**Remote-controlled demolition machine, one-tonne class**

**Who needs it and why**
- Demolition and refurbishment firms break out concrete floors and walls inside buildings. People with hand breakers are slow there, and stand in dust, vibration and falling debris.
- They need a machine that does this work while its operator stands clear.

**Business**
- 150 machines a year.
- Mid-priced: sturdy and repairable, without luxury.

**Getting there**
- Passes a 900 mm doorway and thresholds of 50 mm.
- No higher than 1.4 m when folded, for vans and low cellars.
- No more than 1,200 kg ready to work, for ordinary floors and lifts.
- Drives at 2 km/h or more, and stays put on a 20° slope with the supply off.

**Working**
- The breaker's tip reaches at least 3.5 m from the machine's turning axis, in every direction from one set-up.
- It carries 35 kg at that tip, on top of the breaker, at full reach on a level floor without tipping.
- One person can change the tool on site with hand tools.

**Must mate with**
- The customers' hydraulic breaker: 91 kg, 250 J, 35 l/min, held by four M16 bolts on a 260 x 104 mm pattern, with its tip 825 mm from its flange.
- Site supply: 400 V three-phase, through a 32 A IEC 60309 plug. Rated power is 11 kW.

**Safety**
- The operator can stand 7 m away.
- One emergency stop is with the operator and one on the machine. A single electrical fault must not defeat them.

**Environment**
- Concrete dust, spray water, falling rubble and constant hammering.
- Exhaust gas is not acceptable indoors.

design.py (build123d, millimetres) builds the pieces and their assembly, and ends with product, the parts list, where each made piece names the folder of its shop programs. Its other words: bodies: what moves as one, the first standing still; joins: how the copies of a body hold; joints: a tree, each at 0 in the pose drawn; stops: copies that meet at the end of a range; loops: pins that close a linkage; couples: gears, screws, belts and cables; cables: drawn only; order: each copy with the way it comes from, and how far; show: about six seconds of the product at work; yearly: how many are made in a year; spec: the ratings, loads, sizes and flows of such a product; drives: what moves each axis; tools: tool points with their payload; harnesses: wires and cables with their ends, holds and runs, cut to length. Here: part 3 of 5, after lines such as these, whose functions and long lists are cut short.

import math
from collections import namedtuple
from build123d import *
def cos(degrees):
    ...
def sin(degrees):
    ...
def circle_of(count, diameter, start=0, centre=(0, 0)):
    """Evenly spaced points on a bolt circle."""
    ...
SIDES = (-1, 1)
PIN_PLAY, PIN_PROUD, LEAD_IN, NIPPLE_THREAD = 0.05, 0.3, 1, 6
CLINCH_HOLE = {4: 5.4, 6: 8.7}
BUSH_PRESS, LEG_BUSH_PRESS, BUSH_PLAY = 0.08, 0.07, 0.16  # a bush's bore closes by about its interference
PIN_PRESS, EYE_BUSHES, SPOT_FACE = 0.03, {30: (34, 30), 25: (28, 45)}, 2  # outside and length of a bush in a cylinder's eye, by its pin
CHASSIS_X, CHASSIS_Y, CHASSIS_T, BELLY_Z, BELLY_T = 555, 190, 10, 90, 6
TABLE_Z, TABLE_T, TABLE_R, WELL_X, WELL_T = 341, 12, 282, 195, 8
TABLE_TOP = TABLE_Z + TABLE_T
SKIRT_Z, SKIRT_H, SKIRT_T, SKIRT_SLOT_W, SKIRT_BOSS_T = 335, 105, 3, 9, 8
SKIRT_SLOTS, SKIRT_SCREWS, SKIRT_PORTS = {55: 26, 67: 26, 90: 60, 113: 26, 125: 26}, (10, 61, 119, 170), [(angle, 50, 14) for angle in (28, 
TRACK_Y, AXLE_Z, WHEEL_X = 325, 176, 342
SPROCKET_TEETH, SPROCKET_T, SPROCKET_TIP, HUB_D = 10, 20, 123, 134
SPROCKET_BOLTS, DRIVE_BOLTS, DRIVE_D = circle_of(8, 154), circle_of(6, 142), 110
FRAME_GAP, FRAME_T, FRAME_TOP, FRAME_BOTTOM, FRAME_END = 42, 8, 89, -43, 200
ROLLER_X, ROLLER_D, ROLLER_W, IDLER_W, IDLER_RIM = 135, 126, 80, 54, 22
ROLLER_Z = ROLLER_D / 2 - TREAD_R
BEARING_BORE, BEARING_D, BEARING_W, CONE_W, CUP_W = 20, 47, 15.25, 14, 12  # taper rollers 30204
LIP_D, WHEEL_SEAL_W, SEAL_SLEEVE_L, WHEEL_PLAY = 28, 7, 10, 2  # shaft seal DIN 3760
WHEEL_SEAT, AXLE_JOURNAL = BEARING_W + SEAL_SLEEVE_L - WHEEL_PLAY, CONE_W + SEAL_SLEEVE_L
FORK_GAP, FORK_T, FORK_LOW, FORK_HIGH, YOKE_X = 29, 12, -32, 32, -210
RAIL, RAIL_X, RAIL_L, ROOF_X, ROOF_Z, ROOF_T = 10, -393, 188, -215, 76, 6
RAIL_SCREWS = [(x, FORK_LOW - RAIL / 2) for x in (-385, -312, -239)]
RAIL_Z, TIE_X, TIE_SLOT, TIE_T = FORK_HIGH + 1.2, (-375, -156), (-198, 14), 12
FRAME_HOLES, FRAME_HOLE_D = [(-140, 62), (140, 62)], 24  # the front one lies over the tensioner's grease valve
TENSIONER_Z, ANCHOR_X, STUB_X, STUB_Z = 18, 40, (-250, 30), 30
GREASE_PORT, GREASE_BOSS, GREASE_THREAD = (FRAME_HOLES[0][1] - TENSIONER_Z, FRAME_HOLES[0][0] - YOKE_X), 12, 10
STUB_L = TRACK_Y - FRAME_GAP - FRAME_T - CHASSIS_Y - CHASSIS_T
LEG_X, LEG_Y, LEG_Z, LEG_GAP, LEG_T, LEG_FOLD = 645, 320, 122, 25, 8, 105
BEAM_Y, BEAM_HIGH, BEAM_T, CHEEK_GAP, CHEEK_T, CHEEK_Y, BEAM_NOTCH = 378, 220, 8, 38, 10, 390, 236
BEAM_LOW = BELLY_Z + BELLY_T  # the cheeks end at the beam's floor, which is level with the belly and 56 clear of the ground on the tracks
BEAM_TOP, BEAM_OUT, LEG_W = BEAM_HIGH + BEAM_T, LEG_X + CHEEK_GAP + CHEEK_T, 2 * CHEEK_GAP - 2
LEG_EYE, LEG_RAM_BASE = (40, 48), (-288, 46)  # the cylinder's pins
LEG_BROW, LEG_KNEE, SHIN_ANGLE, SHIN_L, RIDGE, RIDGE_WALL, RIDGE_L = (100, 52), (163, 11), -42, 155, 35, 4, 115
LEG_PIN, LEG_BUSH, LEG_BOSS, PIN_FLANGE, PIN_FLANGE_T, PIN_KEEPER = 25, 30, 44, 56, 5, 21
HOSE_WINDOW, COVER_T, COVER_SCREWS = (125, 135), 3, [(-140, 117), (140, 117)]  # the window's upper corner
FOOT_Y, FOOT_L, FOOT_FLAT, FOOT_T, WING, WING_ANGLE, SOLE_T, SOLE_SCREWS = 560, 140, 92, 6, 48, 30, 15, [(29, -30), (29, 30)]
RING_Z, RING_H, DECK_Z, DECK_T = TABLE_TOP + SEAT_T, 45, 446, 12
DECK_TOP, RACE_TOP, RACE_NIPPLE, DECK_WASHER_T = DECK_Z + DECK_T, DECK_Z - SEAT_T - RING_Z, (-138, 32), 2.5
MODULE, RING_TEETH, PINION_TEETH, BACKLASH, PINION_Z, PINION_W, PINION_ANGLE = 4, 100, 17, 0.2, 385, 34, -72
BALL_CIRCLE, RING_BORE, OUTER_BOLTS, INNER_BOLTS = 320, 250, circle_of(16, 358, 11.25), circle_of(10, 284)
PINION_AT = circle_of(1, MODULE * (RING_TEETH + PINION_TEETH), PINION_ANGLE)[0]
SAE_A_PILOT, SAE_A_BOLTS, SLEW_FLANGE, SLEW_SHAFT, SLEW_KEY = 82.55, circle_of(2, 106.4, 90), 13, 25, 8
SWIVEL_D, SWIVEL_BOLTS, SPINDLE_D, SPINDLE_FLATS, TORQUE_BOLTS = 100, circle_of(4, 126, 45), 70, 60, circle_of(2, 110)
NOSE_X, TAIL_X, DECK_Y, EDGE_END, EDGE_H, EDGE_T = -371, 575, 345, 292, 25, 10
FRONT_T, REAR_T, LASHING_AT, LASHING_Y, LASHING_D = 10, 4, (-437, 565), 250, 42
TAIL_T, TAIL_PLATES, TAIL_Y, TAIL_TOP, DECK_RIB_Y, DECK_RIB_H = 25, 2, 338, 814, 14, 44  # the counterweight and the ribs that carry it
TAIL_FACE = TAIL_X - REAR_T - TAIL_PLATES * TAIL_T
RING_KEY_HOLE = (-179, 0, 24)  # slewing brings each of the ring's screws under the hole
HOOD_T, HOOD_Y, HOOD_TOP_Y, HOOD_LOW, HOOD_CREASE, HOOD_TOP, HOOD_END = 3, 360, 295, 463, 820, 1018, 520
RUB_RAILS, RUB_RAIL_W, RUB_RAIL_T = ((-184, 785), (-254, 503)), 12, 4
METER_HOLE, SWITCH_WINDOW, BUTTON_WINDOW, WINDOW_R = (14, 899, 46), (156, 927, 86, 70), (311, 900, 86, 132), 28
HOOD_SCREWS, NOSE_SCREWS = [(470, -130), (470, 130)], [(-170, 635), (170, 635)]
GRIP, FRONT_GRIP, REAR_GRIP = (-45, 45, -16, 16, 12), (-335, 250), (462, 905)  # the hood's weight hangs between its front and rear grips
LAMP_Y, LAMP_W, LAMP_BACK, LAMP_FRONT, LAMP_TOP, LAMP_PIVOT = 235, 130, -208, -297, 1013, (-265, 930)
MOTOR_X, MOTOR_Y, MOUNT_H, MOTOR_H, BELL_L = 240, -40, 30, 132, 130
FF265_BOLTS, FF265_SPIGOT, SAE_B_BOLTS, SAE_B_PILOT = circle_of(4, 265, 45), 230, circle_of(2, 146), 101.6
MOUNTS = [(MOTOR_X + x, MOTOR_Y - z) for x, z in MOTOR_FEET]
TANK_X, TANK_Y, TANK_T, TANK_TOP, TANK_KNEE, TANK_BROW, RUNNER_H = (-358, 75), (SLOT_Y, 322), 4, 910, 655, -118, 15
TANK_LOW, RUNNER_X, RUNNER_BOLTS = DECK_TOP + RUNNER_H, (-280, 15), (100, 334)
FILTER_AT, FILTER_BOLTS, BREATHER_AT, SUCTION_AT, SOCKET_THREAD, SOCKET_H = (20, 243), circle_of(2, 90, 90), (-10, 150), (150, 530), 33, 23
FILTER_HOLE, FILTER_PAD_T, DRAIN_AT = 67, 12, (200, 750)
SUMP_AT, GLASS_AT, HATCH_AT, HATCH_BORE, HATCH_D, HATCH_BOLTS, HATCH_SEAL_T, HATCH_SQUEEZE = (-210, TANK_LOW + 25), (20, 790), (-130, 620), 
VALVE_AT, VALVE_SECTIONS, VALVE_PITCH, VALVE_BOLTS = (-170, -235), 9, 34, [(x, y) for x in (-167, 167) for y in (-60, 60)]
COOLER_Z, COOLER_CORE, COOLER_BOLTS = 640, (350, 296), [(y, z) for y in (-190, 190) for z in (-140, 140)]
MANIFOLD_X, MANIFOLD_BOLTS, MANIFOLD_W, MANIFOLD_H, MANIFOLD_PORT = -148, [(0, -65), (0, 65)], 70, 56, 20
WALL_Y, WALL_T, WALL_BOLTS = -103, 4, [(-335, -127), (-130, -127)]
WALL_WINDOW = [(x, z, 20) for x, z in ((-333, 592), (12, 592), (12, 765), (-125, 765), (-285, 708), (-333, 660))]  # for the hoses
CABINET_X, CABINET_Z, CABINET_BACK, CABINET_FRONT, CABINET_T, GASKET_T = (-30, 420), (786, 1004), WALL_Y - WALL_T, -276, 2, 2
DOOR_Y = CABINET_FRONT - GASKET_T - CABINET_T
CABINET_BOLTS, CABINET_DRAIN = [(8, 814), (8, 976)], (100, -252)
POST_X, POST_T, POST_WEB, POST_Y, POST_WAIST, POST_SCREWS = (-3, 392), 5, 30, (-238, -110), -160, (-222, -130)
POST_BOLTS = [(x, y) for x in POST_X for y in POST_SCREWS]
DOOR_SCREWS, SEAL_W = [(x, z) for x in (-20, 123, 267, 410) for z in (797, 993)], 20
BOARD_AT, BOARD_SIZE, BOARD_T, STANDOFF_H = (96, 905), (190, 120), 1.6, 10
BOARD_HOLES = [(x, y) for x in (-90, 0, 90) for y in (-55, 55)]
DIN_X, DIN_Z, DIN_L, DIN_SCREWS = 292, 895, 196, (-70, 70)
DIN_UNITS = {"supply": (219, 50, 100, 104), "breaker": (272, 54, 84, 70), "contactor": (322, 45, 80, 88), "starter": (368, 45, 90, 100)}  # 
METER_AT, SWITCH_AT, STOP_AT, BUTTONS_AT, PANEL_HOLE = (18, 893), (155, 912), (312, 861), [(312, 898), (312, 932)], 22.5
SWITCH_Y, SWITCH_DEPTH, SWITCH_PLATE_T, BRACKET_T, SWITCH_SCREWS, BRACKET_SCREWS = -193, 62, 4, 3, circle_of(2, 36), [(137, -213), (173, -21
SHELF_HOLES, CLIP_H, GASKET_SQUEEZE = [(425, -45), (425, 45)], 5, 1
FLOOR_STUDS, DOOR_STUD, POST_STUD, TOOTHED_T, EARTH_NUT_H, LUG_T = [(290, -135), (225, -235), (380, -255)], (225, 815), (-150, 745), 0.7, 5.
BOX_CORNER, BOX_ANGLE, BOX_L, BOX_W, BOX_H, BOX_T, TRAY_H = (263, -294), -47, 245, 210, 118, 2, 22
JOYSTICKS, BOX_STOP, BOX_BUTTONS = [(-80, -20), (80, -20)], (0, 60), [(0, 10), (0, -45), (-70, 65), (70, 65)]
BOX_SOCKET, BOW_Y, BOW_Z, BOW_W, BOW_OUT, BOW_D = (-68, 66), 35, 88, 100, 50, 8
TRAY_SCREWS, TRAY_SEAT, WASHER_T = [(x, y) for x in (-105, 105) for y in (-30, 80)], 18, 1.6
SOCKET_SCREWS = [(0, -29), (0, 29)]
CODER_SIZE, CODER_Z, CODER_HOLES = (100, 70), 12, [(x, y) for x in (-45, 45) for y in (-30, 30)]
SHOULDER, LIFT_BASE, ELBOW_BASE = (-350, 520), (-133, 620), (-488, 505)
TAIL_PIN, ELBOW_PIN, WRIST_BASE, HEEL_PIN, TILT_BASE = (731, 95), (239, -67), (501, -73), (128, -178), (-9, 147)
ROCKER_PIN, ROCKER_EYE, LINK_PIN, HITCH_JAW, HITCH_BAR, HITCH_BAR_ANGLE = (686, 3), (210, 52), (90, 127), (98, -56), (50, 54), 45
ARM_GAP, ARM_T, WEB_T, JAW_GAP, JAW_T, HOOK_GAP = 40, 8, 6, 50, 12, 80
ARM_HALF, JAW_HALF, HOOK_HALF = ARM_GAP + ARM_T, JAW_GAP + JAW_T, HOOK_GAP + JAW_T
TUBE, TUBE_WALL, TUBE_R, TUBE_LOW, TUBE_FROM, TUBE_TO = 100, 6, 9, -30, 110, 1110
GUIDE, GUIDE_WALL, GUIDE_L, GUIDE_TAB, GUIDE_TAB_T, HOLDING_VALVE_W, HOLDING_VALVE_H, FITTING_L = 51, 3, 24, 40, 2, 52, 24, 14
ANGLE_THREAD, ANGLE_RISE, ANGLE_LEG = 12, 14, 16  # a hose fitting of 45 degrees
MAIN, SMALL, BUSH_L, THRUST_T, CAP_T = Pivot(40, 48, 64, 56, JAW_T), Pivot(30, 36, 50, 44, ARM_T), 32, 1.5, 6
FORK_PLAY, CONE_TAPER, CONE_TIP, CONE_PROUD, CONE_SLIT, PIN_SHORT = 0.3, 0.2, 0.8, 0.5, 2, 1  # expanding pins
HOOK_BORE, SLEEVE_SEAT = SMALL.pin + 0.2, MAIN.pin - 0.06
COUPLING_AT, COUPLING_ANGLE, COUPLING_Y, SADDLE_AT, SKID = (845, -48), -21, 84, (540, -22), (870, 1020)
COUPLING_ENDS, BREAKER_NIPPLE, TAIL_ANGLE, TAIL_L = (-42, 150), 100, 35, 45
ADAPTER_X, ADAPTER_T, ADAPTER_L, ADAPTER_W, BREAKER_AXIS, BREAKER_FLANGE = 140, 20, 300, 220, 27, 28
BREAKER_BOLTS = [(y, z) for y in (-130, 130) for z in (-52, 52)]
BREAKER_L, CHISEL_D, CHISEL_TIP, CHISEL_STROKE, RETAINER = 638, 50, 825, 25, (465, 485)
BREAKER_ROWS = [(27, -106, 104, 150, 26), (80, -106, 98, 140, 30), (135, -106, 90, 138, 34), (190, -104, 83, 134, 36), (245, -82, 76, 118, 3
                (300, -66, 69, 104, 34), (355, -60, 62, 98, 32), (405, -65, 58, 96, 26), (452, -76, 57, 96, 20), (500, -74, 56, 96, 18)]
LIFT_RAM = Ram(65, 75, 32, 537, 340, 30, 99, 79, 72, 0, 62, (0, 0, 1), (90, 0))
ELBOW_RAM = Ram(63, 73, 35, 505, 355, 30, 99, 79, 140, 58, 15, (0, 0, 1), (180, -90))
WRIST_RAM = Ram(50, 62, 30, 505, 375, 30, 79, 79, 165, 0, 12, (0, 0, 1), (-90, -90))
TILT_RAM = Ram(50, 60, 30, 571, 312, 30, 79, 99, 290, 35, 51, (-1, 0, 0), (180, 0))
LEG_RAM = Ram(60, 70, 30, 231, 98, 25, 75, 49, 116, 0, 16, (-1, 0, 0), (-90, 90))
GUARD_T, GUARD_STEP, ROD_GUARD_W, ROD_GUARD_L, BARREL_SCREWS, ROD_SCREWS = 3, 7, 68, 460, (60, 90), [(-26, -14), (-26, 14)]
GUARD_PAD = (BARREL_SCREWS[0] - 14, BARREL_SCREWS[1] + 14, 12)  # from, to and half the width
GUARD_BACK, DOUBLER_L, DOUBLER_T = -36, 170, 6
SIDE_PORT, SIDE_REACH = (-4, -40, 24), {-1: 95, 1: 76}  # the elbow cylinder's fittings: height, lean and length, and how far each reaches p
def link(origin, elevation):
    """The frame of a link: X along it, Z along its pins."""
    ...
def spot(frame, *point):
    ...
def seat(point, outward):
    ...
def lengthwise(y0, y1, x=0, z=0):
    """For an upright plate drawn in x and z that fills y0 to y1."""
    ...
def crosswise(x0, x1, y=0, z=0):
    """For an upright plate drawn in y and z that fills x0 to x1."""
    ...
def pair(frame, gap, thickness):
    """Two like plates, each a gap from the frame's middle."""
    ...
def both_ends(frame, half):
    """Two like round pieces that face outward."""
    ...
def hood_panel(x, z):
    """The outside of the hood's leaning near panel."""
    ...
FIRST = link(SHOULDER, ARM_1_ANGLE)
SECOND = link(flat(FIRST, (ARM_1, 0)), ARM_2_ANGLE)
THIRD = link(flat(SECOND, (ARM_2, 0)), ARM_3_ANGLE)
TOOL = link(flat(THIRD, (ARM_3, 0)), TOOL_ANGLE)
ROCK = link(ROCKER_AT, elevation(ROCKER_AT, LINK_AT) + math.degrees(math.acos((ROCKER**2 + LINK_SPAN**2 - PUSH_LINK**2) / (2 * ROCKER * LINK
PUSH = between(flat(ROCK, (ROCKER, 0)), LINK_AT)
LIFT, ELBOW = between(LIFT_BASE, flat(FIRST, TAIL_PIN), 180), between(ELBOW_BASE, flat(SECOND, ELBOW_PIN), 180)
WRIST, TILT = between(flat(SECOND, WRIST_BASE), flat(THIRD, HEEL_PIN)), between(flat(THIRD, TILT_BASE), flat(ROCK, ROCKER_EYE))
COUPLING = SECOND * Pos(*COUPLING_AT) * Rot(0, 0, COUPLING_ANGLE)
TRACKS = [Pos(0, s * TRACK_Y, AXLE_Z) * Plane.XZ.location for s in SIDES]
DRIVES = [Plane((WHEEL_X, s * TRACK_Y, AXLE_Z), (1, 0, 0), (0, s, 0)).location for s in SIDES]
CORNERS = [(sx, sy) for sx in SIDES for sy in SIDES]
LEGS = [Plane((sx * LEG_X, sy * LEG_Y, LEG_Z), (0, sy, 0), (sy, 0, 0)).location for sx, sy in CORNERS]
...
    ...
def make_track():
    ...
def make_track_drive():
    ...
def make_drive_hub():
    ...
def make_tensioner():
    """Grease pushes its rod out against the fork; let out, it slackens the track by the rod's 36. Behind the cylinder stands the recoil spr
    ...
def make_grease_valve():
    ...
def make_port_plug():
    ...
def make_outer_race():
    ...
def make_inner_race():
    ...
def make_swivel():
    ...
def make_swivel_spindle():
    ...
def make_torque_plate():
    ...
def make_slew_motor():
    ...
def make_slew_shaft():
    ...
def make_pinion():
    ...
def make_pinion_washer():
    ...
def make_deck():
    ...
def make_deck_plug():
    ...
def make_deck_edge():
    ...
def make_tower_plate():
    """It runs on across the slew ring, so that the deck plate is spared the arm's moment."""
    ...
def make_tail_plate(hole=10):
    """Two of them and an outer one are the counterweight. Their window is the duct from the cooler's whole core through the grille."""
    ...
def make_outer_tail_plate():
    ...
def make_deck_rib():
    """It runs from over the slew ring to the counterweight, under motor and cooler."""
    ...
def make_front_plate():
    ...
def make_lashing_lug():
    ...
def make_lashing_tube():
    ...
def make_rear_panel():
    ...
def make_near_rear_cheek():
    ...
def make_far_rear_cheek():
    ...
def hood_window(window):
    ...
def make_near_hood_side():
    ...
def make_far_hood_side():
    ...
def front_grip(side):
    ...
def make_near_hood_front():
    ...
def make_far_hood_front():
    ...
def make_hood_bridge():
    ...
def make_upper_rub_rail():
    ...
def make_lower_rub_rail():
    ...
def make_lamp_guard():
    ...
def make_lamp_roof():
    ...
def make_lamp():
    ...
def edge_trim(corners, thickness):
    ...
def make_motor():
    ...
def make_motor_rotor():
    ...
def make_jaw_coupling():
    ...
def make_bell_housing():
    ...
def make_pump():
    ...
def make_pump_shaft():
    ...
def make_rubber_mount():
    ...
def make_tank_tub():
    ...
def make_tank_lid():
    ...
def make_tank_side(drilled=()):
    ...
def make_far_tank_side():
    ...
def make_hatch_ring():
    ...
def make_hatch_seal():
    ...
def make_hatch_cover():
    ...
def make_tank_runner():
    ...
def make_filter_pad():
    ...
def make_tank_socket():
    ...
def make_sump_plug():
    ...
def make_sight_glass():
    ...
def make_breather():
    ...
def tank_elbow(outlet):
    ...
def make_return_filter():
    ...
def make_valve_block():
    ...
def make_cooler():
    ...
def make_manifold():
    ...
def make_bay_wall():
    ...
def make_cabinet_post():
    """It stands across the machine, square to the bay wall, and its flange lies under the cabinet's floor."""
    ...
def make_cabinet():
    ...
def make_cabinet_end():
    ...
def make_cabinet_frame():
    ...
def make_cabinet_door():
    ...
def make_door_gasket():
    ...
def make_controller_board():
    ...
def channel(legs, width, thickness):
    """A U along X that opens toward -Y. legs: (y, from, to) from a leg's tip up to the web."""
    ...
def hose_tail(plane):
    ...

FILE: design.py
def make_adapter_hook():
    edge = [(-55, -33, 8), (-48, 6, 8), (-15, -1, 20), (25, -20, 50), (82, 8, 60), (112, 76, 10), (LINK_PIN, 42), (ADAPTER_X, 166), (ADAPTER_X, -88), (51, -106, 60), (-9, -76, 80)]
    return plate(edge, JAW_T, [(*LINK_PIN, HOOK_BORE)])


def make_adapter_plate():
    return plate(oblong(-ADAPTER_L / 2, ADAPTER_L / 2, -ADAPTER_W / 2, ADAPTER_W / 2, 10), ADAPTER_T, sized(BREAKER_BOLTS, 16), [oblong(-85, 85, -50, 50, 30)])


def make_main_boss():
    return greased_boss(MAIN.boss, MAIN.bush, 2 * ARM_HALF)


def make_small_boss():
    return greased_boss(SMALL.boss, SMALL.bush, 2 * ARM_HALF)


def flanged_bush(pivot):
    bore, outside, flange = (pivot.pin + BUSH_PLAY) / 2, (pivot.bush + BUSH_PRESS) / 2, pivot.boss / 2 - 2
    with BuildPart() as bush:
        spun([(bore + 0.5, THRUST_T), (flange, THRUST_T), (flange, 0), (outside, 0), (outside, 0.5 - BUSH_L), (outside - 0.5, -BUSH_L), (bore + 0.5, -BUSH_L),
              (bore, 0.5 - BUSH_L), (bore, THRUST_T - 0.5)])
    return bush.part


def make_main_bush():
    return flanged_bush(MAIN)


def make_small_bush():
    return flanged_bush(SMALL)


def cone_bore(pivot, depth):
    """The radius of the taper that a pin shares with its cone, so deep under the fork's face."""
    return (pivot.pin + FORK_PLAY) / 2 - CONE_TIP - CONE_TAPER * (pivot.cone - depth)


def cone_section(pivot):
    outside, throat = (pivot.pin + FORK_PLAY) / 2, cone_bore(pivot, 0)
    return [(cone_bore(pivot, pivot.cone), -pivot.cone), (outside, -pivot.cone), (outside, CONE_PROUD), (throat, CONE_PROUD), (throat, 0)]


def pin_cone(pivot):
    """A slit sleeve. The cap drives it up the pin's taper until it grips the fork, so that the pin neither turns nor hammers there."""
    with BuildPart() as cone:
        spun(cone_section(pivot))
        block(0, pivot.pin, -CONE_SLIT / 2, CONE_SLIT / 2, -pivot.cone, CONE_PROUD, mode=Mode.SUBTRACT)
    return cone.part


def make_main_cone():
    return pin_cone(MAIN)


def make_small_cone():
    return pin_cone(SMALL)


def capped_pin(radius, half, tip, run):
    with BuildPart() as pin:
        spun(both_halves([(radius, half - run), (tip, half), (0, half)]))
        for s in SIDES:
            holes([(0, 0, 12)], s * half, s * (half - 22))
            holes([(0, 0, 10.2)], s * half, s * (half - 27))
    return pin.part


def pivot_pin(pivot, fork):
    """It ends short of its fork's faces, so that the caps bear on the cones alone."""
    radius, tip = (pivot.pin - PIN_PLAY) / 2, cone_bore(pivot, PIN_SHORT)
    return capped_pin(radius, fork - PIN_SHORT, tip, (radius - tip) / CONE_TAPER)


def make_main_pin():
    return pivot_pin(MAIN, JAW_HALF)


def make_short_pin():
    return pivot_pin(SMALL, ARM_HALF)


def make_middle_pin():
    return pivot_pin(SMALL, JAW_HALF)


def make_long_pin():
    """Locks the tool to the hitch. Nothing turns on it, and it is drawn at each change of tool, so it is plain."""
    radius = (SMALL.pin - PIN_PLAY) / 2
    return capped_pin(radius, HOOK_HALF + PIN_PROUD, radius - LEAD_IN, LEAD_IN)


def make_main_cap():
    with BuildPart() as cap:
        studs([(0, 0, MAIN.cap)], 0, CAP_T)
        block(0, 40, -12, 12, 0, CAP_T, 6)  # a flag to lever it off by
        holes([(0, 0, 13)], 0, CAP_T)
    return cap.part


def make_small_cap():
    return ring(SMALL.cap, 13, CAP_T)


# ---- Cylinders and their guards

def ram_sizes(ram):
    """The eyes' radius, where the bore begins, the piston's length and where the barrel ends."""
    eye = 0.9 * ram.pin
    return eye, eye + 12, 22, ram.closed - eye - ram.neck


def ram_seat(ram, side):
    """The seat of one of the two fittings on a cylinder's holding valve."""
    out = Vector(ram.outlet)
    return Vector(ram.port, 10 - ram.barrel / 2 - HOLDING_VALVE_H) + out * HOLDING_VALVE_W / 2 + out.cross(Vector(0, 17 * side, 0))


def ram_fitting(ram, side):
    """The mouth of that fitting. The elbow cylinder's are long elbows, whose hoses loop beside the tower, where the first arm can't nip them."""
    at = ram_seat(ram, side)
    if ram is ELBOW_RAM:
        height, lean, length = SIDE_PORT
        return Plane((at.X, height, SIDE_REACH[side]), z_dir=(cos(lean), sin(lean), 0)).offset(length)
    if ram is WRIST_RAM:
        return Plane(angle_mouth(leaning(at, ram.outlet, (-1, 0, 0))))
    return Plane(at, z_dir=ram.outlet).offset(FITTING_L)


def eye_nipple(ram, end):
    """The seat of the grease nipple on the base's eye (0) or the rod's (1)."""
    return Plane((0, 0, 0), z_dir=(cos(ram.nipples[end]), sin(ram.nipples[end]), 0)).offset(ram_sizes(ram)[0] - SPOT_FACE)


def bore_eye(ram, end):
    holes([(0, 0, EYE_BUSHES[ram.pin][0])], -JAW_HALF, JAW_HALF)
    holes([(0, 0, 14)], 0, SPOT_FACE, eye_nipple(ram, end))
    holes([(0, 0, NIPPLE_THREAD)], -12, 0, eye_nipple(ram, end))


def barrel(ram):
    (eye, floor, piston, end), radius, half = ram_sizes(ram), ram.barrel / 2, HOLDING_VALVE_W / 2
    with BuildPart() as piece:
        Cylinder(eye, ram.base_w)
        block(0, floor - 4, -18, 18, -22, 22)
        studs([(0, 0, ram.barrel)], floor - 7, end, Plane.YZ)
        studs([(0, 0, ram.barrel + 4)], end - 20, end - 2, Plane.YZ)
        block(ram.port - half, ram.port + half, -radius - HOLDING_VALVE_H, 4 - radius, -half, half, 2)
        for s in SIDES:
            if ram is LEG_RAM:  # its angle fittings are set toward the chassis on either hand
                holes([(0, 0, ANGLE_THREAD)], -FITTING_L - 13, -FITTING_L, ram_fitting(ram, s))
            elif ram is WRIST_RAM:
                angled(leaning(ram_seat(ram, s), ram.outlet, (-1, 0, 0)))
            else:
                hexagon(17, -FITTING_L, 0, ram_fitting(ram, s))
        if ram is LEG_RAM:  # a flat welded gallery feeds its base end, so that a hose can cross under it
            block(floor, ram.port, -radius - 4, 4 - radius, -8, 8)
        else:  # the base end's port, and its pipe to the holding valve
            block(floor, floor + 20, -radius - 20, 4 - radius, -10, 10, 2)
            studs([(-radius - 11, 0, 12)], floor + 10, ram.port, Plane.YZ)
        if ram is ELBOW_RAM:  # its barrel comes close to the first arm, so the long pipe lies on the far side
            prism([(10, 0), (10, -radius - 12), (-18, -radius - 12), (-radius - 12, -half), (-radius - 12, 0)], ram.port - 10, ram.port + 10, Plane.YZ)
            block(end - 56, end - 36, -10, 10, -radius - 12, 0, 2)
            studs([(0, -radius - 6, 10)], ram.port, end - 46, Plane.YZ)
            prism([(8, 0), (8, radius + 11), (-16, radius + 11), (-radius - 8, half - 2), (-radius - 8, 0)], ram.port - half + 1, ram.port + half - 1, Plane.YZ)
            for s in SIDES:
                studs([(ram_seat(ram, s).X, SIDE_PORT[0], 14)], radius, SIDE_REACH[s] + 8)
                studs([(0, 0, 12)], -SIDE_PORT[2], 0, ram_fitting(ram, s))
        else:
            block(end - 46, end - 26, -radius - 20, 4 - radius, -10, 10, 2)
            studs([(-radius - 11, 0, 12)], ram.port, end - 36, Plane.YZ)
        if ram is WRIST_RAM:  # union nuts and ferrules on its pipes
            for start, s in ((floor + 32, 1), (end - 56, -1)):
                hexagon(17, start, start + 14 * s, Plane.YZ, (-radius - 11, 0))
                studs([(-radius - 11, 0, 16)], start + 20 * s, start + 50 * s, Plane.YZ)
        if ram.guard:
            top = ram.guard + GUARD_STEP
            block(*GUARD_PAD[:2], radius - 4, top, -GUARD_PAD[2], GUARD_PAD[2])
            holes([(x, 0, 8) for x in BARREL_SCREWS], -top, 11 - top, Plane.XZ)
        holes([(0, 0, ram.bore)], floor, floor + piston + ram.stroke, Plane.YZ)
        holes([(0, 0, ram.rod + 0.1)], floor, end, Plane.YZ)
        bore_eye(ram, 0)
    return piece.part


def piston_rod(ram):
    eye, floor, piston, _ = ram_sizes(ram)
    with BuildPart() as piece:
        Cylinder(eye, ram.eye_w)
        block(-eye - 10, 0, -19, 19, -22, 22)
        studs([(0, 0, ram.rod)], floor - ram.closed, -eye - 5, Plane.YZ)
        studs([(0, 0, ram.bore - 0.1)], floor - ram.closed, floor + piston - ram.closed, Plane.YZ)
        if ram.guard:
            block(-eye - 10, -15, 0, ram.guard, -22, 22)
            holes(sized(ROD_SCREWS, 8), -ram.guard, 11 - ram.guard, Plane.XZ)
        bore_eye(ram, 1)
    return piece.part


def eye_bush(pin):
    outside, length = EYE_BUSHES[pin]
    with BuildPart() as bush:
        Cylinder((outside + PIN_PRESS) / 2, length)
        Cylinder((pin + 0.06) / 2, length, mode=Mode.SUBTRACT)
    return bush.part

def make_rod_guard():
    """At full stroke its tip is still 63 inside the barrel's guard; closed, it straddles the pad of that guard."""
    slot = GUARD_PAD[2] + 2
    with BuildPart() as guard:
        channel([(-22, -ROD_GUARD_L, -32), (GUARD_T, -ROD_GUARD_L, -10)], ROD_GUARD_W, GUARD_T)
        holes(sized(ROD_SCREWS, 9), -GUARD_T, 0, Plane.XZ)
        prism(oblong(-ROD_GUARD_L - 5, GUARD_PAD[1] + 3 - ELBOW_RAM.closed, -slot, slot, 3), -GUARD_T, 0, Plane.XZ, Mode.SUBTRACT)
    return guard.part


def make_elbow_guard():
    top, end = ELBOW_RAM.guard + GUARD_STEP + GUARD_T, ram_sizes(ELBOW_RAM)[3]
    with BuildPart() as guard:
        channel([(29, -34, end), (top, 8, end)], 2 * ARM_GAP - 4, GUARD_T)
        holes([(x, 0, 9) for x in BARREL_SCREWS], -top, 0, Plane.XZ)
    return guard.part


def make_tilt_guard():
    top, end = TILT_RAM.guard + GUARD_STEP + GUARD_T, ram_sizes(TILT_RAM)[3] + 12
    with BuildPart() as guard:
        channel([(-34, -28, 32), (-28, GUARD_BACK, 40), (4, GUARD_BACK, 40), (4, GUARD_BACK, end), (top, GUARD_BACK, end)], 2 * (JAW_GAP + GUARD_T), GUARD_T)
        holes([(x, 0, 9) for x in BARREL_SCREWS], -top, 0, Plane.XZ)
        holes([(0, 0, SMALL.cap + 2)], -JAW_HALF, JAW_HALF)
    return guard.part


def make_guard_doubler():
    return plate(oblong(GUARD_BACK, GUARD_BACK + DOUBLER_L, -42, 42, 5), DOUBLER_T, [(x, 0, 20) for x in BARREL_SCREWS])


# ---- Breaker

def breaker_port(side):
    return Plane((112, 10, side * 74), z_dir=(-7, 0, side * 4))


def breaker_tail(side):
    return Plane(breaker_port(side).offset(BREAKER_NIPPLE).origin, z_dir=(-cos(TAIL_ANGLE + 10), sin(TAIL_ANGLE + 10), side * 0.3))


def make_breaker():
    sections = [outline(oblong(back, belly, -width / 2, width / 2, radius), Plane.YZ.offset(x)) for x, back, belly, width, radius in BREAKER_ROWS]
    with BuildPart() as breaker:
        for first, last in ((0, 3), (3, 7), (7, 9)):
            loft(sections[first:last + 1])
        prism(oblong(-ADAPTER_L / 2, ADAPTER_L / 2, -ADAPTER_W / 2, ADAPTER_W / 2, 22), 0, BREAKER_FLANGE, Plane.YZ)
        prism([(495, -68), (503, -68), (520, -40), (536, -40), (536, 50), (495, 50)], -41, 41)
        prism(oblong(-57, 58, -48, 48, 16), 534, 600, Plane.YZ)
        studs([(0, 0, 74)], 600, BREAKER_L, Plane.YZ)
        studs([(145, 0, 130)], 70, 111, Plane.XZ)  # accumulator cover, in its rim
        holes([(145, 0, 120)], 108, 111, Plane.XZ)
        studs([(145, 0, 114)], 100, 116, Plane.XZ)
        holes([(250, 0, 36)], 72, 100, Plane.XZ)  # relief valve
        hexagon(19, 70, 77, Plane.XZ, (250, 0))
        prism([((116, -26), 16), ((180, -26), 16), ((134, 56), 18)], -73, 73)  # pads under the port blocks
        prism([((122, -18), 15), ((166, -20), 14), ((128, 52), 15)], -84, 84)  # port blocks
        for s in SIDES:
            studs([(0, 0, 22)], 0, BREAKER_NIPPLE, breaker_port(s))
            hexagon(27, 28, 46, breaker_port(s))
            studs([(0, 0, 26)], 0, 170, Plane((185, -24, s * 59), z_dir=(170, 4, -s * 24)))  # oil gallery
            hose_tail(breaker_tail(s))
            studs(sized([(124, -18), (138, 15), (127, 50)], 19), s * 80, s * 88)
            holes(sized([(124, -18), (138, 15), (127, 50)], 8), s * 83, s * 88)
            holes([(468, -54, 17)], s * 38, s * 52)
            block(452, 492, -80, -66, s * 18 - 7, s * 18 + 7, mode=Mode.SUBTRACT)  # retainer bars
        holes(sized(BREAKER_BOLTS, 17.5), 0, BREAKER_FLANGE, Plane.YZ)
        holes([(0, 0, CHISEL_D + 0.2)], 390 - CHISEL_STROKE, BREAKER_L, Plane.YZ)
        block(RETAINER[0] - CHISEL_STROKE, RETAINER[1], -31, 31, -12.1, 12.1, mode=Mode.SUBTRACT)
    return breaker.part


def make_chisel():
    radius = CHISEL_D / 2
    with BuildPart() as chisel:
        revolve(outline([(392, 0), (392, radius), (CHISEL_TIP - 58, radius), (CHISEL_TIP, 3), (CHISEL_TIP, 0)]), Axis.X)
        block(*RETAINER, -30, 30, -12, 12)  # keeps it in, and from turning
    return chisel.part


# ---- Standard fasteners

def shank(diameter, length):
    spun([(0, 0), (diameter / 2, 0), (diameter / 2, 0.6 - length), (diameter / 2 - 0.6, -length), (0, -length)])


def cap_screw(diameter, length):
    head, key = {4: (7, 3), 6: (10, 5), 8: (13, 6), 10: (16, 8), 12: (18, 10)}[diameter]
    with BuildPart() as screw:
        shank(diameter, length)
        studs([(0, 0, head)], 0, diameter)
        hexagon(key, 0.45 * diameter, diameter, mode=Mode.SUBTRACT)
    return screw.part


def hex_bolt(diameter, length):
    flats, height = {6: (10, 4), 8: (13, 5.3), 10: (16, 6.4), 12: (18, 7.5), 16: (24, 10)}[diameter]
    with BuildPart() as bolt:
        shank(diameter, length)
        hexagon(flats, 0, height)
    return bolt.part


def button_screw(diameter, length):
    head, height, key = {2.9: (5.6, 2.4, 1.5), 3: (5.6, 2.4, 1.5), 5: (9.5, 2.75, 3), 6: (10.5, 3.3, 4), 8: (14, 4.4, 5)}[diameter]
    with BuildPart() as screw:
        shank(diameter, length)
        spun([(0, 0), (head / 2, 0), (head / 2, 0.2 * height), (0.42 * head, 0.55 * height), (0.22 * head, height), (0, height)])
        hexagon(key, 0.4 * height, height, mode=Mode.SUBTRACT)
    return screw.part


def make_sunk_screw():
    with BuildPart() as screw:
        shank(10, 25)
        spun([(0, 0), (11.2, 0), (5, -6.2), (0, -6.2)])
        hexagon(6, -4.4, 0, mode=Mode.SUBTRACT)
    return screw.part


def nut(thread, flats, height):
    return plate(circle_of(6, flats / cos(30)), height, [(0, 0, thread)])


def lock_nut(diameter):
    flats, body, height = {8: (13, 6.8, 9.2), 10: (16, 8.4, 11.4)}[diameter]
    with BuildPart() as piece:
        hexagon(flats, 0, body)
        spun([(0, body), (flats / 2 - 0.5, body), (flats / 2 - 0.5, height - 1), (flats / 2 - 1.5, height), (0, height)])
        holes([(0, 0, diameter)], 0, height)
    return piece.part


def make_angle_fitting():
    with BuildPart() as piece:
        shank(ANGLE_THREAD, 10)
        angled()
    return piece.part


def make_weld_stud():
    with BuildPart() as stud:
        shank(8, 15)
    return stud.part


def make_grease_nipple():
    with BuildPart() as nipple:
        shank(NIPPLE_THREAD, 5.5)
        hexagon(7, 0, 3)
        spun([(0, 3), (3, 3), (2.2, 6), (3.25, 7.5), (2.2, 10), (0, 10)])
    return nipple.part


def clinch_nut(size, body, height):
    with BuildPart() as clinch:
        studs([(0, 0, CLINCH_HOLE[size])], -0.9, 0)
        studs([(0, 0, body)], 0, height)
        holes([(0, 0, size)], -0.9, height)
    return clinch.part


# ---- Assembly

def placed(shape, places):
    return [place * shape for place in places]


def over(frame, points, z=0):
    return [frame * Pos(x, y, z) for x, y in points]


HERE, FLIP = Pos(), Rot(180, 0, 0)
ENDS = [Rot(0, 0, 180), HERE]  # the front and the rear beam
WHEELS = [(t * Pos(-WHEEL_X, 0), IDLER_W) for t in TRACKS] + [(t * Pos(s * ROLLER_X, ROLLER_Z), ROLLER_W) for t in TRACKS for s in SIDES]
IDLERS, ROLLERS = [w for w, _ in WHEELS[:2]], [w for w, _ in WHEELS[2:]]
BEARINGS = [end for wheel, width in WHEELS for end in both_ends(wheel, width / 2 - WHEEL_SEAT)]
GREASE_PORTS = [both_ends(t * Pos(*FRAME_HOLES[0]), GREASE_BOSS) for t in TRACKS]
LEG_PINS = [Plane((sx * BEAM_OUT, *spot(leg, *p)[1:]), (0, 0, 1), (sx, 0, 0)).location for (sx, _), leg in zip(CORNERS, LEGS) for p in ((0, 0), LEG_RAM_BASE)]
FEET = [Pos(sx * LEG_X, sy * FOOT_Y, SOLE_T) for sx, sy in CORNERS]
SOLE_SEATS = [p for foot in FEET for s in SIDES for p in over(foot * wing(s).location, SOLE_SCREWS)]
BEAM_COVERS = [end * crosswise(BEAM_OUT, BEAM_OUT + COVER_T) for end in ENDS]
SKIRTS = [end * Pos(0, 0, SKIRT_Z) for end in ENDS]
SKIRT_SEATS = [half * skirt_face(angle).location for half in SKIRTS for angle in SKIRT_SCREWS]
SKIRT_BOSSES = [half * skirt_face(*port[:2]).location for half in SKIRTS for port in SKIRT_PORTS]
SLEW_DRIVE, VALVE, FILTER = Pos(*PINION_AT, DECK_TOP), Pos(*VALVE_AT, DECK_TOP), Pos(*FILTER_AT, TANK_TOP + FILTER_PAD_T)
MANIFOLD = Pos(MANIFOLD_X, 0, BELLY_Z + BELLY_T)
# Earth studs: the seat of the head, the sheet's thickness, and the number of cable lugs between the two nuts
EARTHS = [(Pos(*FLOOR_STUDS[0], CABINET_Z[0]), CABINET_T, 2), (Pos(*FLOOR_STUDS[1], CABINET_Z[0]) * Rot(0, 0, 90), CABINET_T, 1),
          (Pos(*FLOOR_STUDS[2], CABINET_Z[0] + CABINET_T) * FLIP * Rot(0, 0, 90), CABINET_T, 1),
          (Plane((DOOR_STUD[0], DOOR_Y, DOOR_STUD[1]), (0, 0, 1), (0, 1, 0)).location, CABINET_T, 1),
          (Plane((POST_X[1] + POST_WEB, *POST_STUD), (0, 0, 1), (-1, 0, 0)).location, POST_T, 1)]
COOLER = crosswise(TAIL_FACE, TAIL_X, z=COOLER_Z)
TANK_SOCKETS = [Pos(*BREATHER_AT, TANK_TOP), *[crosswise(TANK_X[1], TANK_X[1], *p) for p in (SUCTION_AT, DRAIN_AT)],
                *[seat((x, TANK_Y[1], z), (0, 1, 0)) for x, z in (SUMP_AT, GLASS_AT)]]
HATCH = seat((HATCH_AT[0], TANK_Y[1] + FILTER_PAD_T - HATCH_SQUEEZE, HATCH_AT[1]), (0, 1, 0))
BACK_WALL, DOOR = lengthwise(CABINET_BACK, CABINET_BACK), lengthwise(DOOR_Y, DOOR_Y)
SWITCH = lengthwise(SWITCH_Y, SWITCH_Y, *SWITCH_AT)
DIN_PLACES = {kind: BACK_WALL * Pos(unit[0], DIN_Z, CABINET_T + 7.5) for kind, unit in DIN_UNITS.items()}
CONTROLLER, CODER = BACK_WALL * Pos(*BOARD_AT, STANDOFF_H), BOX * Pos(0, 0, CODER_Z)
STOPS = [DOOR * Pos(*STOP_AT), BOX * Pos(*BOX_STOP, BOX_H)]
BUTTONS, STICKS, BEHIND = over(DOOR, BUTTONS_AT) + over(BOX, BOX_BUTTONS, BOX_H), over(BOX, JOYSTICKS, BOX_H), Pos(0, 0, -CABINET_T)
SOCKET = BOX * crosswise(BOX_L / 2, BOX_L / 2, *BOX_SOCKET)
CLINCH_SEATS = [*over(BOX, TRAY_SCREWS, TRAY_H + BOX_T), *over(HERE, POST_BOLTS, CABINET_Z[0] + CABINET_T),
                *[seat((x, CABINET_FRONT + CABINET_T, z), (0, 1, 0)) for x, z in DOOR_SCREWS], *[seat((NOSE_X + HOOD_T, *p), (1, 0, 0)) for p in NOSE_SCREWS],
                *over(HERE, BRACKET_SCREWS, CABINET_Z[0] + CABINET_T + BRACKET_T), *[seat((x, WALL_Y, z), (0, 1, 0)) for x, z in CABINET_BOLTS]]
NOSE_SEATS = [seat((NOSE_X - FRONT_T, *p), (-1, 0, 0)) for p in NOSE_SCREWS]
CABLE_PIVOTS = [CABLE_ARM, HANGER]
COUPLINGS = [COUPLING * Pos(5, 0, s * COUPLING_Y) * Plane.YZ.location for s in SIDES]
# Pivots: the body that carries the pin, and its place
MAIN_PINS = [("deck", FIRST), ("second arm", SECOND), ("second arm", THIRD), ("tool", TOOL)]
SHORT_PINS = [("first arm", FIRST * Pos(*TAIL_PIN)), ("second arm", SECOND * Pos(*ELBOW_PIN)), ("second arm", WRIST[0]), ("third arm", WRIST[1]), ("third arm", TILT[0])]
MIDDLE_PINS = [("deck", link(LIFT_BASE, 0)), ("deck", link(ELBOW_BASE, 0)), ("rocker", ROCK), ("rocker", TILT[1]), ("rocker", PUSH[0])]
LEG_BOSSES, SMALL_BOSSES = [leg * Rot(0, 0, 90) for leg in LEGS], [THIRD * Pos(*ROCKER_PIN) * Rot(0, 0, 90), PUSH[0] * Rot(0, 0, -135)]
MAIN_BOSSES = [*[p for _, p in MAIN_PINS], PUSH[1] * Rot(0, 0, -45)]
LEG_RAMS = [[leg * Pos(*p) * LEG_RAM_TILT for p in (LEG_RAM_BASE, LEG_EYE)] for leg in LEGS]
LEG_FITTINGS = [frames[0] * leaning(ram_seat(LEG_RAM, s * sx * sy), LEG_RAM.outlet, (0, 0, -sx * sy)) for frames, (sx, sy) in zip(LEG_RAMS, CORNERS) for s in SIDES]
CYLINDERS = [(LIFT, LIFT_RAM), (ELBOW, ELBOW_RAM), (WRIST, WRIST_RAM), (TILT, TILT_RAM), *[(frames, LEG_RAM) for frames in LEG_RAMS]]
# The arm's cylinders have a bush at each end of an eye, so that they load their pins close to the forks
ARM_EYE_BUSHES = [eye * Pos(0, 0, s * (width - EYE_BUSHES[ram.pin][1] - 1) / 2) for frames, ram in CYLINDERS[:4] for eye, width in zip(frames, (ram.base_w, ram.eye_w)) for s in SIDES]
NIPPLES = [*[p * seat((-d / 2, 0, 0), (-1, 0, 0)) for bosses, d in ((LEG_BOSSES, LEG_BOSS), (MAIN_BOSSES, MAIN.boss), (SMALL_BOSSES, SMALL.boss)) for p in bosses],
           Pos(*RACE_NIPPLE, DECK_TOP), *[frames[end] * eye_nipple(ram, end).location for frames, ram in CYLINDERS for end in (0, 1)]]
MAIN_CONES = [end for (_, pin), flag in zip(MAIN_PINS, (0, 0, -90, 0)) for end in both_ends(pin * Rot(0, 0, flag), JAW_HALF)]
SMALL_CONES = [end for pins, half in ((SHORT_PINS, ARM_HALF), (MIDDLE_PINS, JAW_HALF)) for _, pin in pins for end in both_ends(pin, half)]
MAIN_CAPS = [p * Pos(0, 0, CONE_PROUD) for p in MAIN_CONES]
SMALL_CAPS = [p * Pos(0, 0, CONE_PROUD) for p in SMALL_CONES] + both_ends(PUSH[1], HOOK_HALF + PIN_PROUD)
GUIDES = [lengthwise(TANK_Y[0], TANK_Y[0], -95, 692) * Rot(0, 0, 20), FIRST * Pos(460, 10, ARM_HALF) * Rot(0, 0, 220), SECOND * Pos(195, 35, JAW_HALF) * Rot(0, 0, 170)]
SADDLES = [*both_ends(SECOND * Pos(*SADDLE_AT), TUBE / 2), SECOND * Pos(600, 36, TUBE / 2), SECOND * Pos(965, 30, JAW_HALF),
           *[Pos(sx * 380, sy * 32, BELLY_Z + BELLY_T) for sx, sy in CORNERS], leaning((-220, WALL_Y, 765), (0, 1, 0), (0, 0, 1))]
CLIPS = [Plane(at, (1, 0, 0), (0, -math.copysign(1, at[1]), 0)).location for at in ((-10, WALL_Y, 880), (-125, WALL_Y, 880), (30, TANK_Y[0], 800), (-200, TANK_Y[0], 800))]
GUARDED = [(ELBOW, ELBOW_RAM), (TILT, TILT_RAM)]
GUARD_SCREWS = [frame * Pos(x, ram.guard + GUARD_T + step, z) * Rot(-90, 0, 0) for frames, ram in GUARDED
                for frame, step, points in zip(frames, (GUARD_STEP, 0), ([(x, 0) for x in BARREL_SCREWS], ROD_SCREWS)) for x, z in points]

if __name__ == "__main__":
    assembly = Compound(children=[
        Pos(0, 0, BELLY_Z) * make_belly_plate(),  # Belly plate-1
        *placed(make_chassis_side(), [lengthwise(s * CHASSIS_Y, s * (CHASSIS_Y + CHASSIS_T)) for s in SIDES]),  # Chassis side
        *placed(make_chassis_end(), [crosswise(s * WELL_X, s * (WELL_X - WELL_T)) for s in SIDES]),  # Chassis end
        Pos(0, 0, TABLE_Z) * make_ring_table(),  # Ring table-1
        Pos(0, 0, TABLE_TOP) * make_lower_seat(),  # Lower seat-1
        *placed(make_ring_skirt(), SKIRTS),  # Ring skirt
        *placed(button_screw(6, 12), SKIRT_SEATS),  # Skirt screw
        *placed(make_skirt_boss(), SKIRT_BOSSES),  # Skirt boss
        *placed(hex_bolt(12, 16), [p * Pos(0, 0, SKIRT_BOSS_T) for p in SKIRT_BOSSES]),  # Skirt bolt
        *placed(make_rib_cap(), [Pos(0, s * (CHASSIS_Y + CHASSIS_T / 2)) * end for end in ENDS for s in SIDES]),  # Rib cap
        *placed(make_beam_floor(), [end * Pos(0, 0, BEAM_LOW - BELLY_T) * Rot(0, 0, -90) for end in ENDS]),  # Beam floor
        *placed(make_beam_cheek(), [end * crosswise(LEG_X + s * CHEEK_GAP, LEG_X + s * (CHEEK_GAP + CHEEK_T)) for end in ENDS for s in SIDES]),  # Beam cheek
        *placed(make_beam_back(), [end * crosswise(CHASSIS_X, CHASSIS_X + BEAM_T) for end in ENDS]),  # Beam back
        *placed(make_beam_cap(), [end * lengthwise(s * BEAM_Y, s * (BEAM_Y - BEAM_T), CHASSIS_X + BEAM_T) for end in ENDS for s in SIDES]),  # Beam cap
        *placed(make_beam_top(), [end * Pos(0, 0, BEAM_HIGH) * Rot(0, 0, -90) for end in ENDS]),  # Beam top
        *placed(make_beam_cover(), BEAM_COVERS),  # Beam cover
        *placed(button_screw(6, 12), [p for cover in BEAM_COVERS for p in over(cover, COVER_SCREWS, COVER_T)]),  # Cover screw
        *placed(make_frame_stub(), [lengthwise(s * (CHASSIS_Y + CHASSIS_T), s * (CHASSIS_Y + CHASSIS_T + STUB_L), x, AXLE_Z + STUB_Z) for s in SIDES for x in STUB_X]),  # Frame stub
        *placed(make_drive_tube(), [d * Pos(0, 0, -FRAME_GAP - FRAME_T - STUB_L) for d in DRIVES]),  # Drive tube
        *placed(make_inner_frame(), [pair(t, FRAME_GAP, FRAME_T)[k] for k, t in enumerate(TRACKS)]),  # Inner frame
        *placed(make_outer_frame(), [pair(t, FRAME_GAP, FRAME_T)[1 - k] for k, t in enumerate(TRACKS)]),  # Outer frame
        *placed(make_frame_roof(), [Pos(0, s * TRACK_Y, AXLE_Z + ROOF_Z) for s in SIDES]),  # Frame roof
        *placed(make_fork_rail(), [p * Pos(RAIL_X, RAIL_Z) for t in TRACKS for p in pair(t, FRAME_GAP - RAIL, RAIL)]),  # Fork rail
        *placed(make_frame_tie(), [Pos(0, s * TRACK_Y, AXLE_Z + RAIL_Z + RAIL) for s in SIDES]),  # Frame tie
        *placed(make_keeper_rail(), [p for t in TRACKS for p in pair(t, FRAME_GAP - RAIL, RAIL)]),  # Keeper rail
        *placed(button_screw(5, 16), [p for t in TRACKS for at in RAIL_SCREWS for p in both_ends(t * Pos(*at), FRAME_GAP + FRAME_T)]),  # Frame screw
        *placed(make_tensioner_anchor(), [crosswise(ANCHOR_X, ANCHOR_X + FORK_T, s * TRACK_Y, AXLE_Z) for s in SIDES]),  # Tensioner anchor
        *placed(make_fork_plate(), [w * Pos(0, 0, FORK_GAP + FORK_T) for w in IDLERS]),  # Fork plate
        *placed(make_far_fork_plate(), [w * FLIP * Pos(0, 0, FORK_GAP + FORK_T) for w in IDLERS]),  # Far fork plate
        *placed(make_fork_yoke(), [crosswise(YOKE_X - FORK_T, YOKE_X, s * TRACK_Y, AXLE_Z) for s in SIDES]),  # Fork yoke
        *placed(make_tensioner(), [crosswise(YOKE_X, ANCHOR_X, s * TRACK_Y, AXLE_Z + TENSIONER_Z) for s in SIDES]),  # Tensioner
        *placed(hex_bolt(12, 30), [seat((x, s * TRACK_Y, AXLE_Z + TENSIONER_Z), (d, 0, 0)) for s in SIDES for x, d in ((YOKE_X - FORK_T, -1), (ANCHOR_X + FORK_T, 1))]),  # Tensioner bolt
        *placed(make_grease_valve(), [ports[1 - k] for k, ports in enumerate(GREASE_PORTS)]),  # Grease valve
        *placed(make_port_plug(), [ports[k] for k, ports in enumerate(GREASE_PORTS)]),  # Port plug
        *placed(make_idler(), IDLERS),  # Idler
        *placed(make_idler_axle(), IDLERS),  # Idler axle
        *placed(make_sunk_screw(), [p for w in IDLERS for p in both_ends(w, FORK_GAP + FORK_T)]),  # Idler screw
        *placed(make_roller(), ROLLERS),  # Roller
        *placed(make_roller_axle(), ROLLERS),  # Roller axle
        *placed(hex_bolt(10, 25), [p for w in ROLLERS for p in both_ends(w, FRAME_GAP + FRAME_T)]),  # Roller bolt
        *placed(make_bearing_inner(), BEARINGS),  # Bearing inner ring
        *placed(make_bearing_outer(), BEARINGS),  # Bearing outer ring
        *placed(make_seal_sleeve(), [b * Pos(0, 0, BEARING_W) for b in BEARINGS]),  # Seal sleeve
        *placed(make_wheel_seal(), [b * Pos(0, 0, WHEEL_SEAT - WHEEL_SEAL_W) for b in BEARINGS]),  # Wheel seal
        *placed(make_track_drive(), DRIVES),  # Track drive
        *placed(make_drive_hub(), DRIVES),  # Drive hub
        *placed(cap_screw(10, 20), [p * FLIP for d in DRIVES for p in over(d, DRIVE_BOLTS, -FRAME_GAP - FRAME_T)]),  # Drive screw
        *placed(make_sprocket(), [d * Pos(0, 0, -SPROCKET_T / 2) for d in DRIVES]),  # Sprocket
        *placed(cap_screw(8, 35), [p for d in DRIVES for p in over(d, SPROCKET_BOLTS, SPROCKET_T / 2)]),  # Sprocket screw
        *placed(make_track(), TRACKS),  # Track
        *placed(make_leg_side(), [p for leg in LEGS for p in pair(leg, LEG_GAP, LEG_T)]),  # Leg side
        *placed(make_leg_back(), LEGS),  # Leg back
        *placed(make_leg_ridge(), [leg * Pos(*LEG_KNEE) * Rot(0, 0, SHIN_ANGLE) * crosswise(6, RIDGE_L, (RIDGE + RIDGE_WALL) * sin(45)) * Rot(0, 0, 135) for leg in LEGS]),  # Leg ridge
        *placed(make_leg_belly(), [leg * Rot(0, 0, -12) * Pos(0, -19) * Plane.XZ.location for leg in LEGS]),  # Leg belly
        *placed(make_leg_boss(), [p * Pos(0, 0, -LEG_W / 2) for p in LEG_BOSSES]),  # Leg boss
        *placed(make_leg_bush(), [p for leg in LEGS for p in both_ends(leg, LEG_W / 2)]),  # Leg bush
        *placed(make_leg_eye_pin(), [leg * Pos(*LEG_EYE) for leg in LEGS]),  # Leg eye pin
        *placed(barrel(LEG_RAM), [frames[0] for frames in LEG_RAMS]),  # Leg cylinder
        *placed(piston_rod(LEG_RAM), [frames[1] for frames in LEG_RAMS]),  # Leg rod
        *placed(eye_bush(LEG_PIN), [p for frames in LEG_RAMS for p in frames]),  # Leg eye bush
        *placed(make_angle_fitting(), LEG_FITTINGS),  # Angle fitting
        *placed(make_leg_pin(), LEG_PINS),  # Leg pin
        *placed(cap_screw(6, 14), [p * Pos(PIN_KEEPER, 0, PIN_FLANGE_T) for p in LEG_PINS]),  # Keeper screw
        *placed(make_foot(), FEET),  # Foot
        *placed(make_sole(), FEET),  # Sole
        *placed(button_screw(8, 30), [p * Pos(0, 0, -SOLE_T) * FLIP for p in SOLE_SEATS]),  # Sole screw
        *placed(lock_nut(8), [p * Pos(0, 0, FOOT_T) for p in SOLE_SEATS]),  # Sole nut
        MANIFOLD * make_manifold(),  # Manifold-1
        *placed(cap_screw(6, 16), over(MANIFOLD, MANIFOLD_BOLTS, 10)),  # Manifold screw
        Pos(0, 0, RING_Z) * make_outer_race(),  # Outer race-1
        Pos(0, 0, RING_Z) * make_inner_race(),  # Inner race-1
        *placed(cap_screw(12, 55), over(HERE, OUTER_BOLTS, RING_Z + RING_H - 12)),  # Ring screw
        *placed(ring(24, 13, DECK_WASHER_T), over(HERE, INNER_BOLTS, DECK_TOP)),  # Deck washer
        *placed(cap_screw(12, 60), over(HERE, INNER_BOLTS, DECK_TOP + DECK_WASHER_T)),  # Deck screw
        Pos(0, 0, TABLE_TOP) * make_swivel(),  # Swivel-1
        Pos(0, 0, TABLE_TOP) * make_swivel_spindle(),  # Swivel spindle-1
        *placed(cap_screw(8, 20), over(HERE, SWIVEL_BOLTS, TABLE_TOP + 10)),  # Swivel screw
        Pos(0, 0, DECK_TOP) * make_torque_plate(),  # Torque plate-1
        *placed(cap_screw(8, 16), over(HERE, TORQUE_BOLTS, DECK_TOP + 6)),  # Torque screw

        SLEW_DRIVE * make_slew_motor(),  # Slew motor-1
        SLEW_DRIVE * Rot(0, 0, PINION_ANGLE) * make_slew_shaft(),  # Slew shaft-1
        Pos(*PINION_AT, PINION_Z) * Rot(0, 0, PINION_ANGLE) * make_pinion(),  # Pinion-1
        Pos(*PINION_AT, PINION_Z - 3) * make_pinion_washer(),  # Pinion washer-1
        Pos(*PINION_AT, PINION_Z - 3) * FLIP * button_screw(8, 20),  # Pinion screw-1
        *placed(cap_screw(12, 25), over(SLEW_DRIVE, SAE_A_BOLTS, SLEW_FLANGE)),  # Slew motor screw
        Pos(0, 0, DECK_Z) * make_deck(),  # Deck-1
        Pos(0, 0, DECK_Z) * FLIP * make_upper_seat(),  # Upper seat-1
        Pos(*RING_KEY_HOLE[:2], DECK_TOP) * make_deck_plug(),  # Deck plug-1
        *placed(make_deck_edge(), [lengthwise(s * DECK_Y, s * (DECK_Y + EDGE_T)) for s in SIDES]),  # Deck edge
        *placed(make_tower_plate(), [lengthwise(s * JAW_GAP, s * JAW_HALF) for s in SIDES]),  # Tower plate
        *placed(make_front_plate(), [Pos(NOSE_X - FRONT_T / 2, 0) * end * crosswise(-FRONT_T / 2, FRONT_T / 2) for end in ENDS]),  # Front plate
        *placed(make_lashing_lug(), [lengthwise(s * LASHING_Y - FRONT_T / 2, s * LASHING_Y + FRONT_T / 2) for s in SIDES]),  # Lashing lug
        *placed(make_lashing_tube(), [lengthwise(s * LASHING_Y - 40, s * LASHING_Y + 40, *LASHING_AT) for s in SIDES]),  # Lashing tube
        *placed(make_deck_rib(), [lengthwise(s * DECK_RIB_Y, s * (DECK_RIB_Y + WEB_T)) for s in SIDES]),  # Deck rib
        *placed(make_tail_plate(), [crosswise(TAIL_FACE + k * TAIL_T, TAIL_X) for k in range(TAIL_PLATES)]),  # Tail plate
        crosswise(TAIL_X, TAIL_X + TAIL_T) * make_outer_tail_plate(),  # Outer tail plate-1
        HERE * make_rear_panel(),  # Rear panel-1
        HERE * make_near_rear_cheek(),  # Near rear cheek-1
        HERE * make_far_rear_cheek(),  # Far rear cheek-1
        HERE * make_near_hood_side(),  # Near hood side-1
        HERE * make_far_hood_side(),  # Far hood side-1
        HERE * make_near_hood_front(),  # Near hood front-1
        HERE * make_far_hood_front(),  # Far hood front-1
        Pos(0, 0, HOOD_TOP - HOOD_T) * make_hood_bridge(),  # Hood bridge-1
        *placed(make_upper_rub_rail(), [Pos(0, s * (HOOD_Y + RUB_RAIL_T / 2), RUB_RAILS[0][1]) for s in SIDES]),  # Upper rub rail
        *placed(make_lower_rub_rail(), [Pos(0, s * (HOOD_Y + RUB_RAIL_T / 2), RUB_RAILS[1][1]) for s in SIDES]),  # Lower rub rail
        hood_panel(*SWITCH_WINDOW[:2]).location * edge_trim(hood_window(SWITCH_WINDOW), HOOD_T),  # Switch trim-1
        hood_panel(*BUTTON_WINDOW[:2]).location * edge_trim(hood_window(BUTTON_WINDOW), HOOD_T),  # Button trim-1
        *placed(edge_trim(oblong(*GRIP), HOOD_T), [front_grip(s).location for s in SIDES]),  # Grip trim
        BACK_WALL * edge_trim(WALL_WINDOW, WALL_T),  # Hose trim-1
        *placed(nut(8, 14, 6.5), [p * FLIP for p in over(HERE, HOOD_SCREWS, HOOD_TOP - HOOD_T - REAR_T)]),  # Weld nut
        *placed(button_screw(8, 16), over(HERE, HOOD_SCREWS, HOOD_TOP)),  # Hood screw
        *placed(ring(12, 6.4, WASHER_T), NOSE_SEATS),  # Nose washer
        *placed(hex_bolt(6, 20), [p * Pos(0, 0, WASHER_T) for p in NOSE_SEATS]),  # Nose screw
        *placed(make_lamp_guard(), [Pos(0, s * LAMP_Y) for s in SIDES]),  # Lamp guard
        *placed(make_lamp_roof(), [Pos(0, s * LAMP_Y, LAMP_TOP) for s in SIDES]),  # Lamp roof
        *placed(make_lamp(), [Pos(0, s * LAMP_Y) for s in SIDES]),  # Lamp
        *placed(button_screw(8, 16), [p for s in SIDES for p in both_ends(Pos(0, s * LAMP_Y) * link(LAMP_PIVOT, 0), LAMP_W / 2)]),  # Lamp screw
        *placed(make_rubber_mount(), over(HERE, MOUNTS, DECK_TOP)),  # Rubber mount
        *placed(hex_bolt(10, 25), over(HERE, MOUNTS, DECK_TOP + MOUNT_H + 15)),  # Mount bolt
        MOTOR * make_motor(),  # Motor-1
        MOTOR * make_motor_rotor(),  # Motor rotor-1
        MOTOR * make_jaw_coupling(),  # Jaw coupling-1
        MOTOR * make_bell_housing(),  # Bell housing-1
        *placed(hex_bolt(12, 30), [p * FLIP for p in over(MOTOR, FF265_BOLTS, -14)]),  # Bell screw
        MOTOR * Pos(0, 0, BELL_L) * make_pump(),  # Pump-1
        MOTOR * Pos(0, 0, BELL_L) * make_pump_shaft(),  # Pump shaft-1
        *placed(cap_screw(12, 35), over(MOTOR, SAE_B_BOLTS, BELL_L + 14)),  # Pump screw
        HERE * make_tank_tub(),  # Tank tub-1
        HERE * make_tank_lid(),  # Tank lid-1
        lengthwise(TANK_Y[0], TANK_Y[0] + TANK_T) * make_tank_side(),  # Tank side-1
        lengthwise(TANK_Y[1] - TANK_T, TANK_Y[1]) * make_far_tank_side(),  # Far tank side-1
        HATCH * Pos(0, 0, HATCH_SQUEEZE - FILTER_PAD_T) * make_hatch_ring(),  # Hatch ring-1
        HATCH * make_hatch_seal(),  # Hatch seal-1
        HATCH * Pos(0, 0, HATCH_SEAL_T) * make_hatch_cover(),  # Hatch cover-1
        *placed(hex_bolt(8, 16), over(HATCH, HATCH_BOLTS, HATCH_SEAL_T + WEB_T)),  # Hatch screw
        *placed(make_tank_runner(), [Pos(x, 0, DECK_TOP) for x in RUNNER_X]),  # Tank runner
        *placed(cap_screw(8, 25), [Pos(x, y, TANK_LOW) for x in RUNNER_X for y in RUNNER_BOLTS]),  # Tank screw
        *placed(make_tank_socket(), TANK_SOCKETS),  # Tank socket
        TANK_SOCKETS[0] * Pos(0, 0, SOCKET_H) * make_breather(),  # Breather-1
        TANK_SOCKETS[1] * Pos(0, 0, SOCKET_H) * tank_elbow(36),  # Suction elbow-1
        TANK_SOCKETS[2] * Pos(0, 0, SOCKET_H) * tank_elbow(22),  # Drain elbow-1
        TANK_SOCKETS[3] * Pos(0, 0, SOCKET_H) * make_sump_plug(),  # Sump plug-1
        TANK_SOCKETS[4] * Pos(0, 0, SOCKET_H) * make_sight_glass(),  # Sight glass-1
        FILTER * Pos(0, 0, -FILTER_PAD_T) * make_filter_pad(),  # Filter pad-1
        FILTER * make_return_filter(),  # Return filter-1
        *placed(cap_screw(8, 20), over(FILTER, FILTER_BOLTS, 10)),  # Filter screw
        VALVE * make_valve_block(),  # Valve block-1
        *placed(cap_screw(8, 20), over(VALVE, VALVE_BOLTS, 10)),  # Valve screw
        COOLER * make_cooler(),  # Cooler-1
        *placed(hex_bolt(8, 70), over(COOLER, COOLER_BOLTS, TAIL_X - TAIL_FACE)),  # Cooler screw
        HERE * make_bay_wall(),  # Bay wall-1
        *placed(make_cabinet_post(), [Pos(x, 0) for x in POST_X]),  # Cabinet post
        *placed(cap_screw(6, 14), [p * FLIP for p in over(HERE, POST_BOLTS, CABINET_Z[0] - POST_T)]),  # Post screw
        *placed(cap_screw(8, 16), over(HERE, WALL_BOLTS, DECK_TOP + WALL_T)),  # Wall screw
        HERE * make_cabinet(),  # Cabinet-1
        *placed(make_cabinet_end(), [crosswise(x, x - s * CABINET_T) for s, x in zip(SIDES, CABINET_X)]),  # Cabinet end
        lengthwise(CABINET_FRONT, CABINET_FRONT + CABINET_T) * make_cabinet_frame(),  # Cabinet frame-1
        *placed(clinch_nut(6, 11, 4), CLINCH_SEATS),  # Clinch nut
        *placed(clinch_nut(4, 7.9, 2), [p * FLIP for p in over(BACK_WALL, [(DIN_X + x, DIN_Z) for x in DIN_SCREWS]) + over(SOCKET, SOCKET_SCREWS, -BOX_T)]),  # Small clinch nut
        *placed(cap_screw(6, 12), over(BACK_WALL, CABINET_BOLTS, CABINET_T)),  # Cabinet screw
        *placed(hex_bolt(6, 20), [p * FLIP for p, _, _ in EARTHS]),  # Earth stud
        *placed(ring(11, 6.4, TOOTHED_T), [p * Pos(0, 0, sheet) for p, sheet, _ in EARTHS]),  # Earth washer
        *placed(nut(6, 10, EARTH_NUT_H), [p * Pos(0, 0, sheet + TOOTHED_T + z) for p, sheet, lugs in EARTHS for z in (0, EARTH_NUT_H + lugs * LUG_T)]),  # Earth nut
        lengthwise(CABINET_FRONT, CABINET_FRONT + GASKET_SQUEEZE) * make_door_gasket(),  # Door gasket-1
        HERE * make_cabinet_door(),  # Cabinet door-1
        *placed(button_screw(6, 12), over(DOOR, DOOR_SCREWS)),  # Door screw
        *placed(ring(4.2, 3, STANDOFF_H), over(CONTROLLER, BOARD_HOLES, -STANDOFF_H)),  # Standoff
        CONTROLLER * make_controller_board(),  # Controller board-1
        *placed(button_screw(3, 6), over(CONTROLLER, BOARD_HOLES, BOARD_T)),  # Board screw
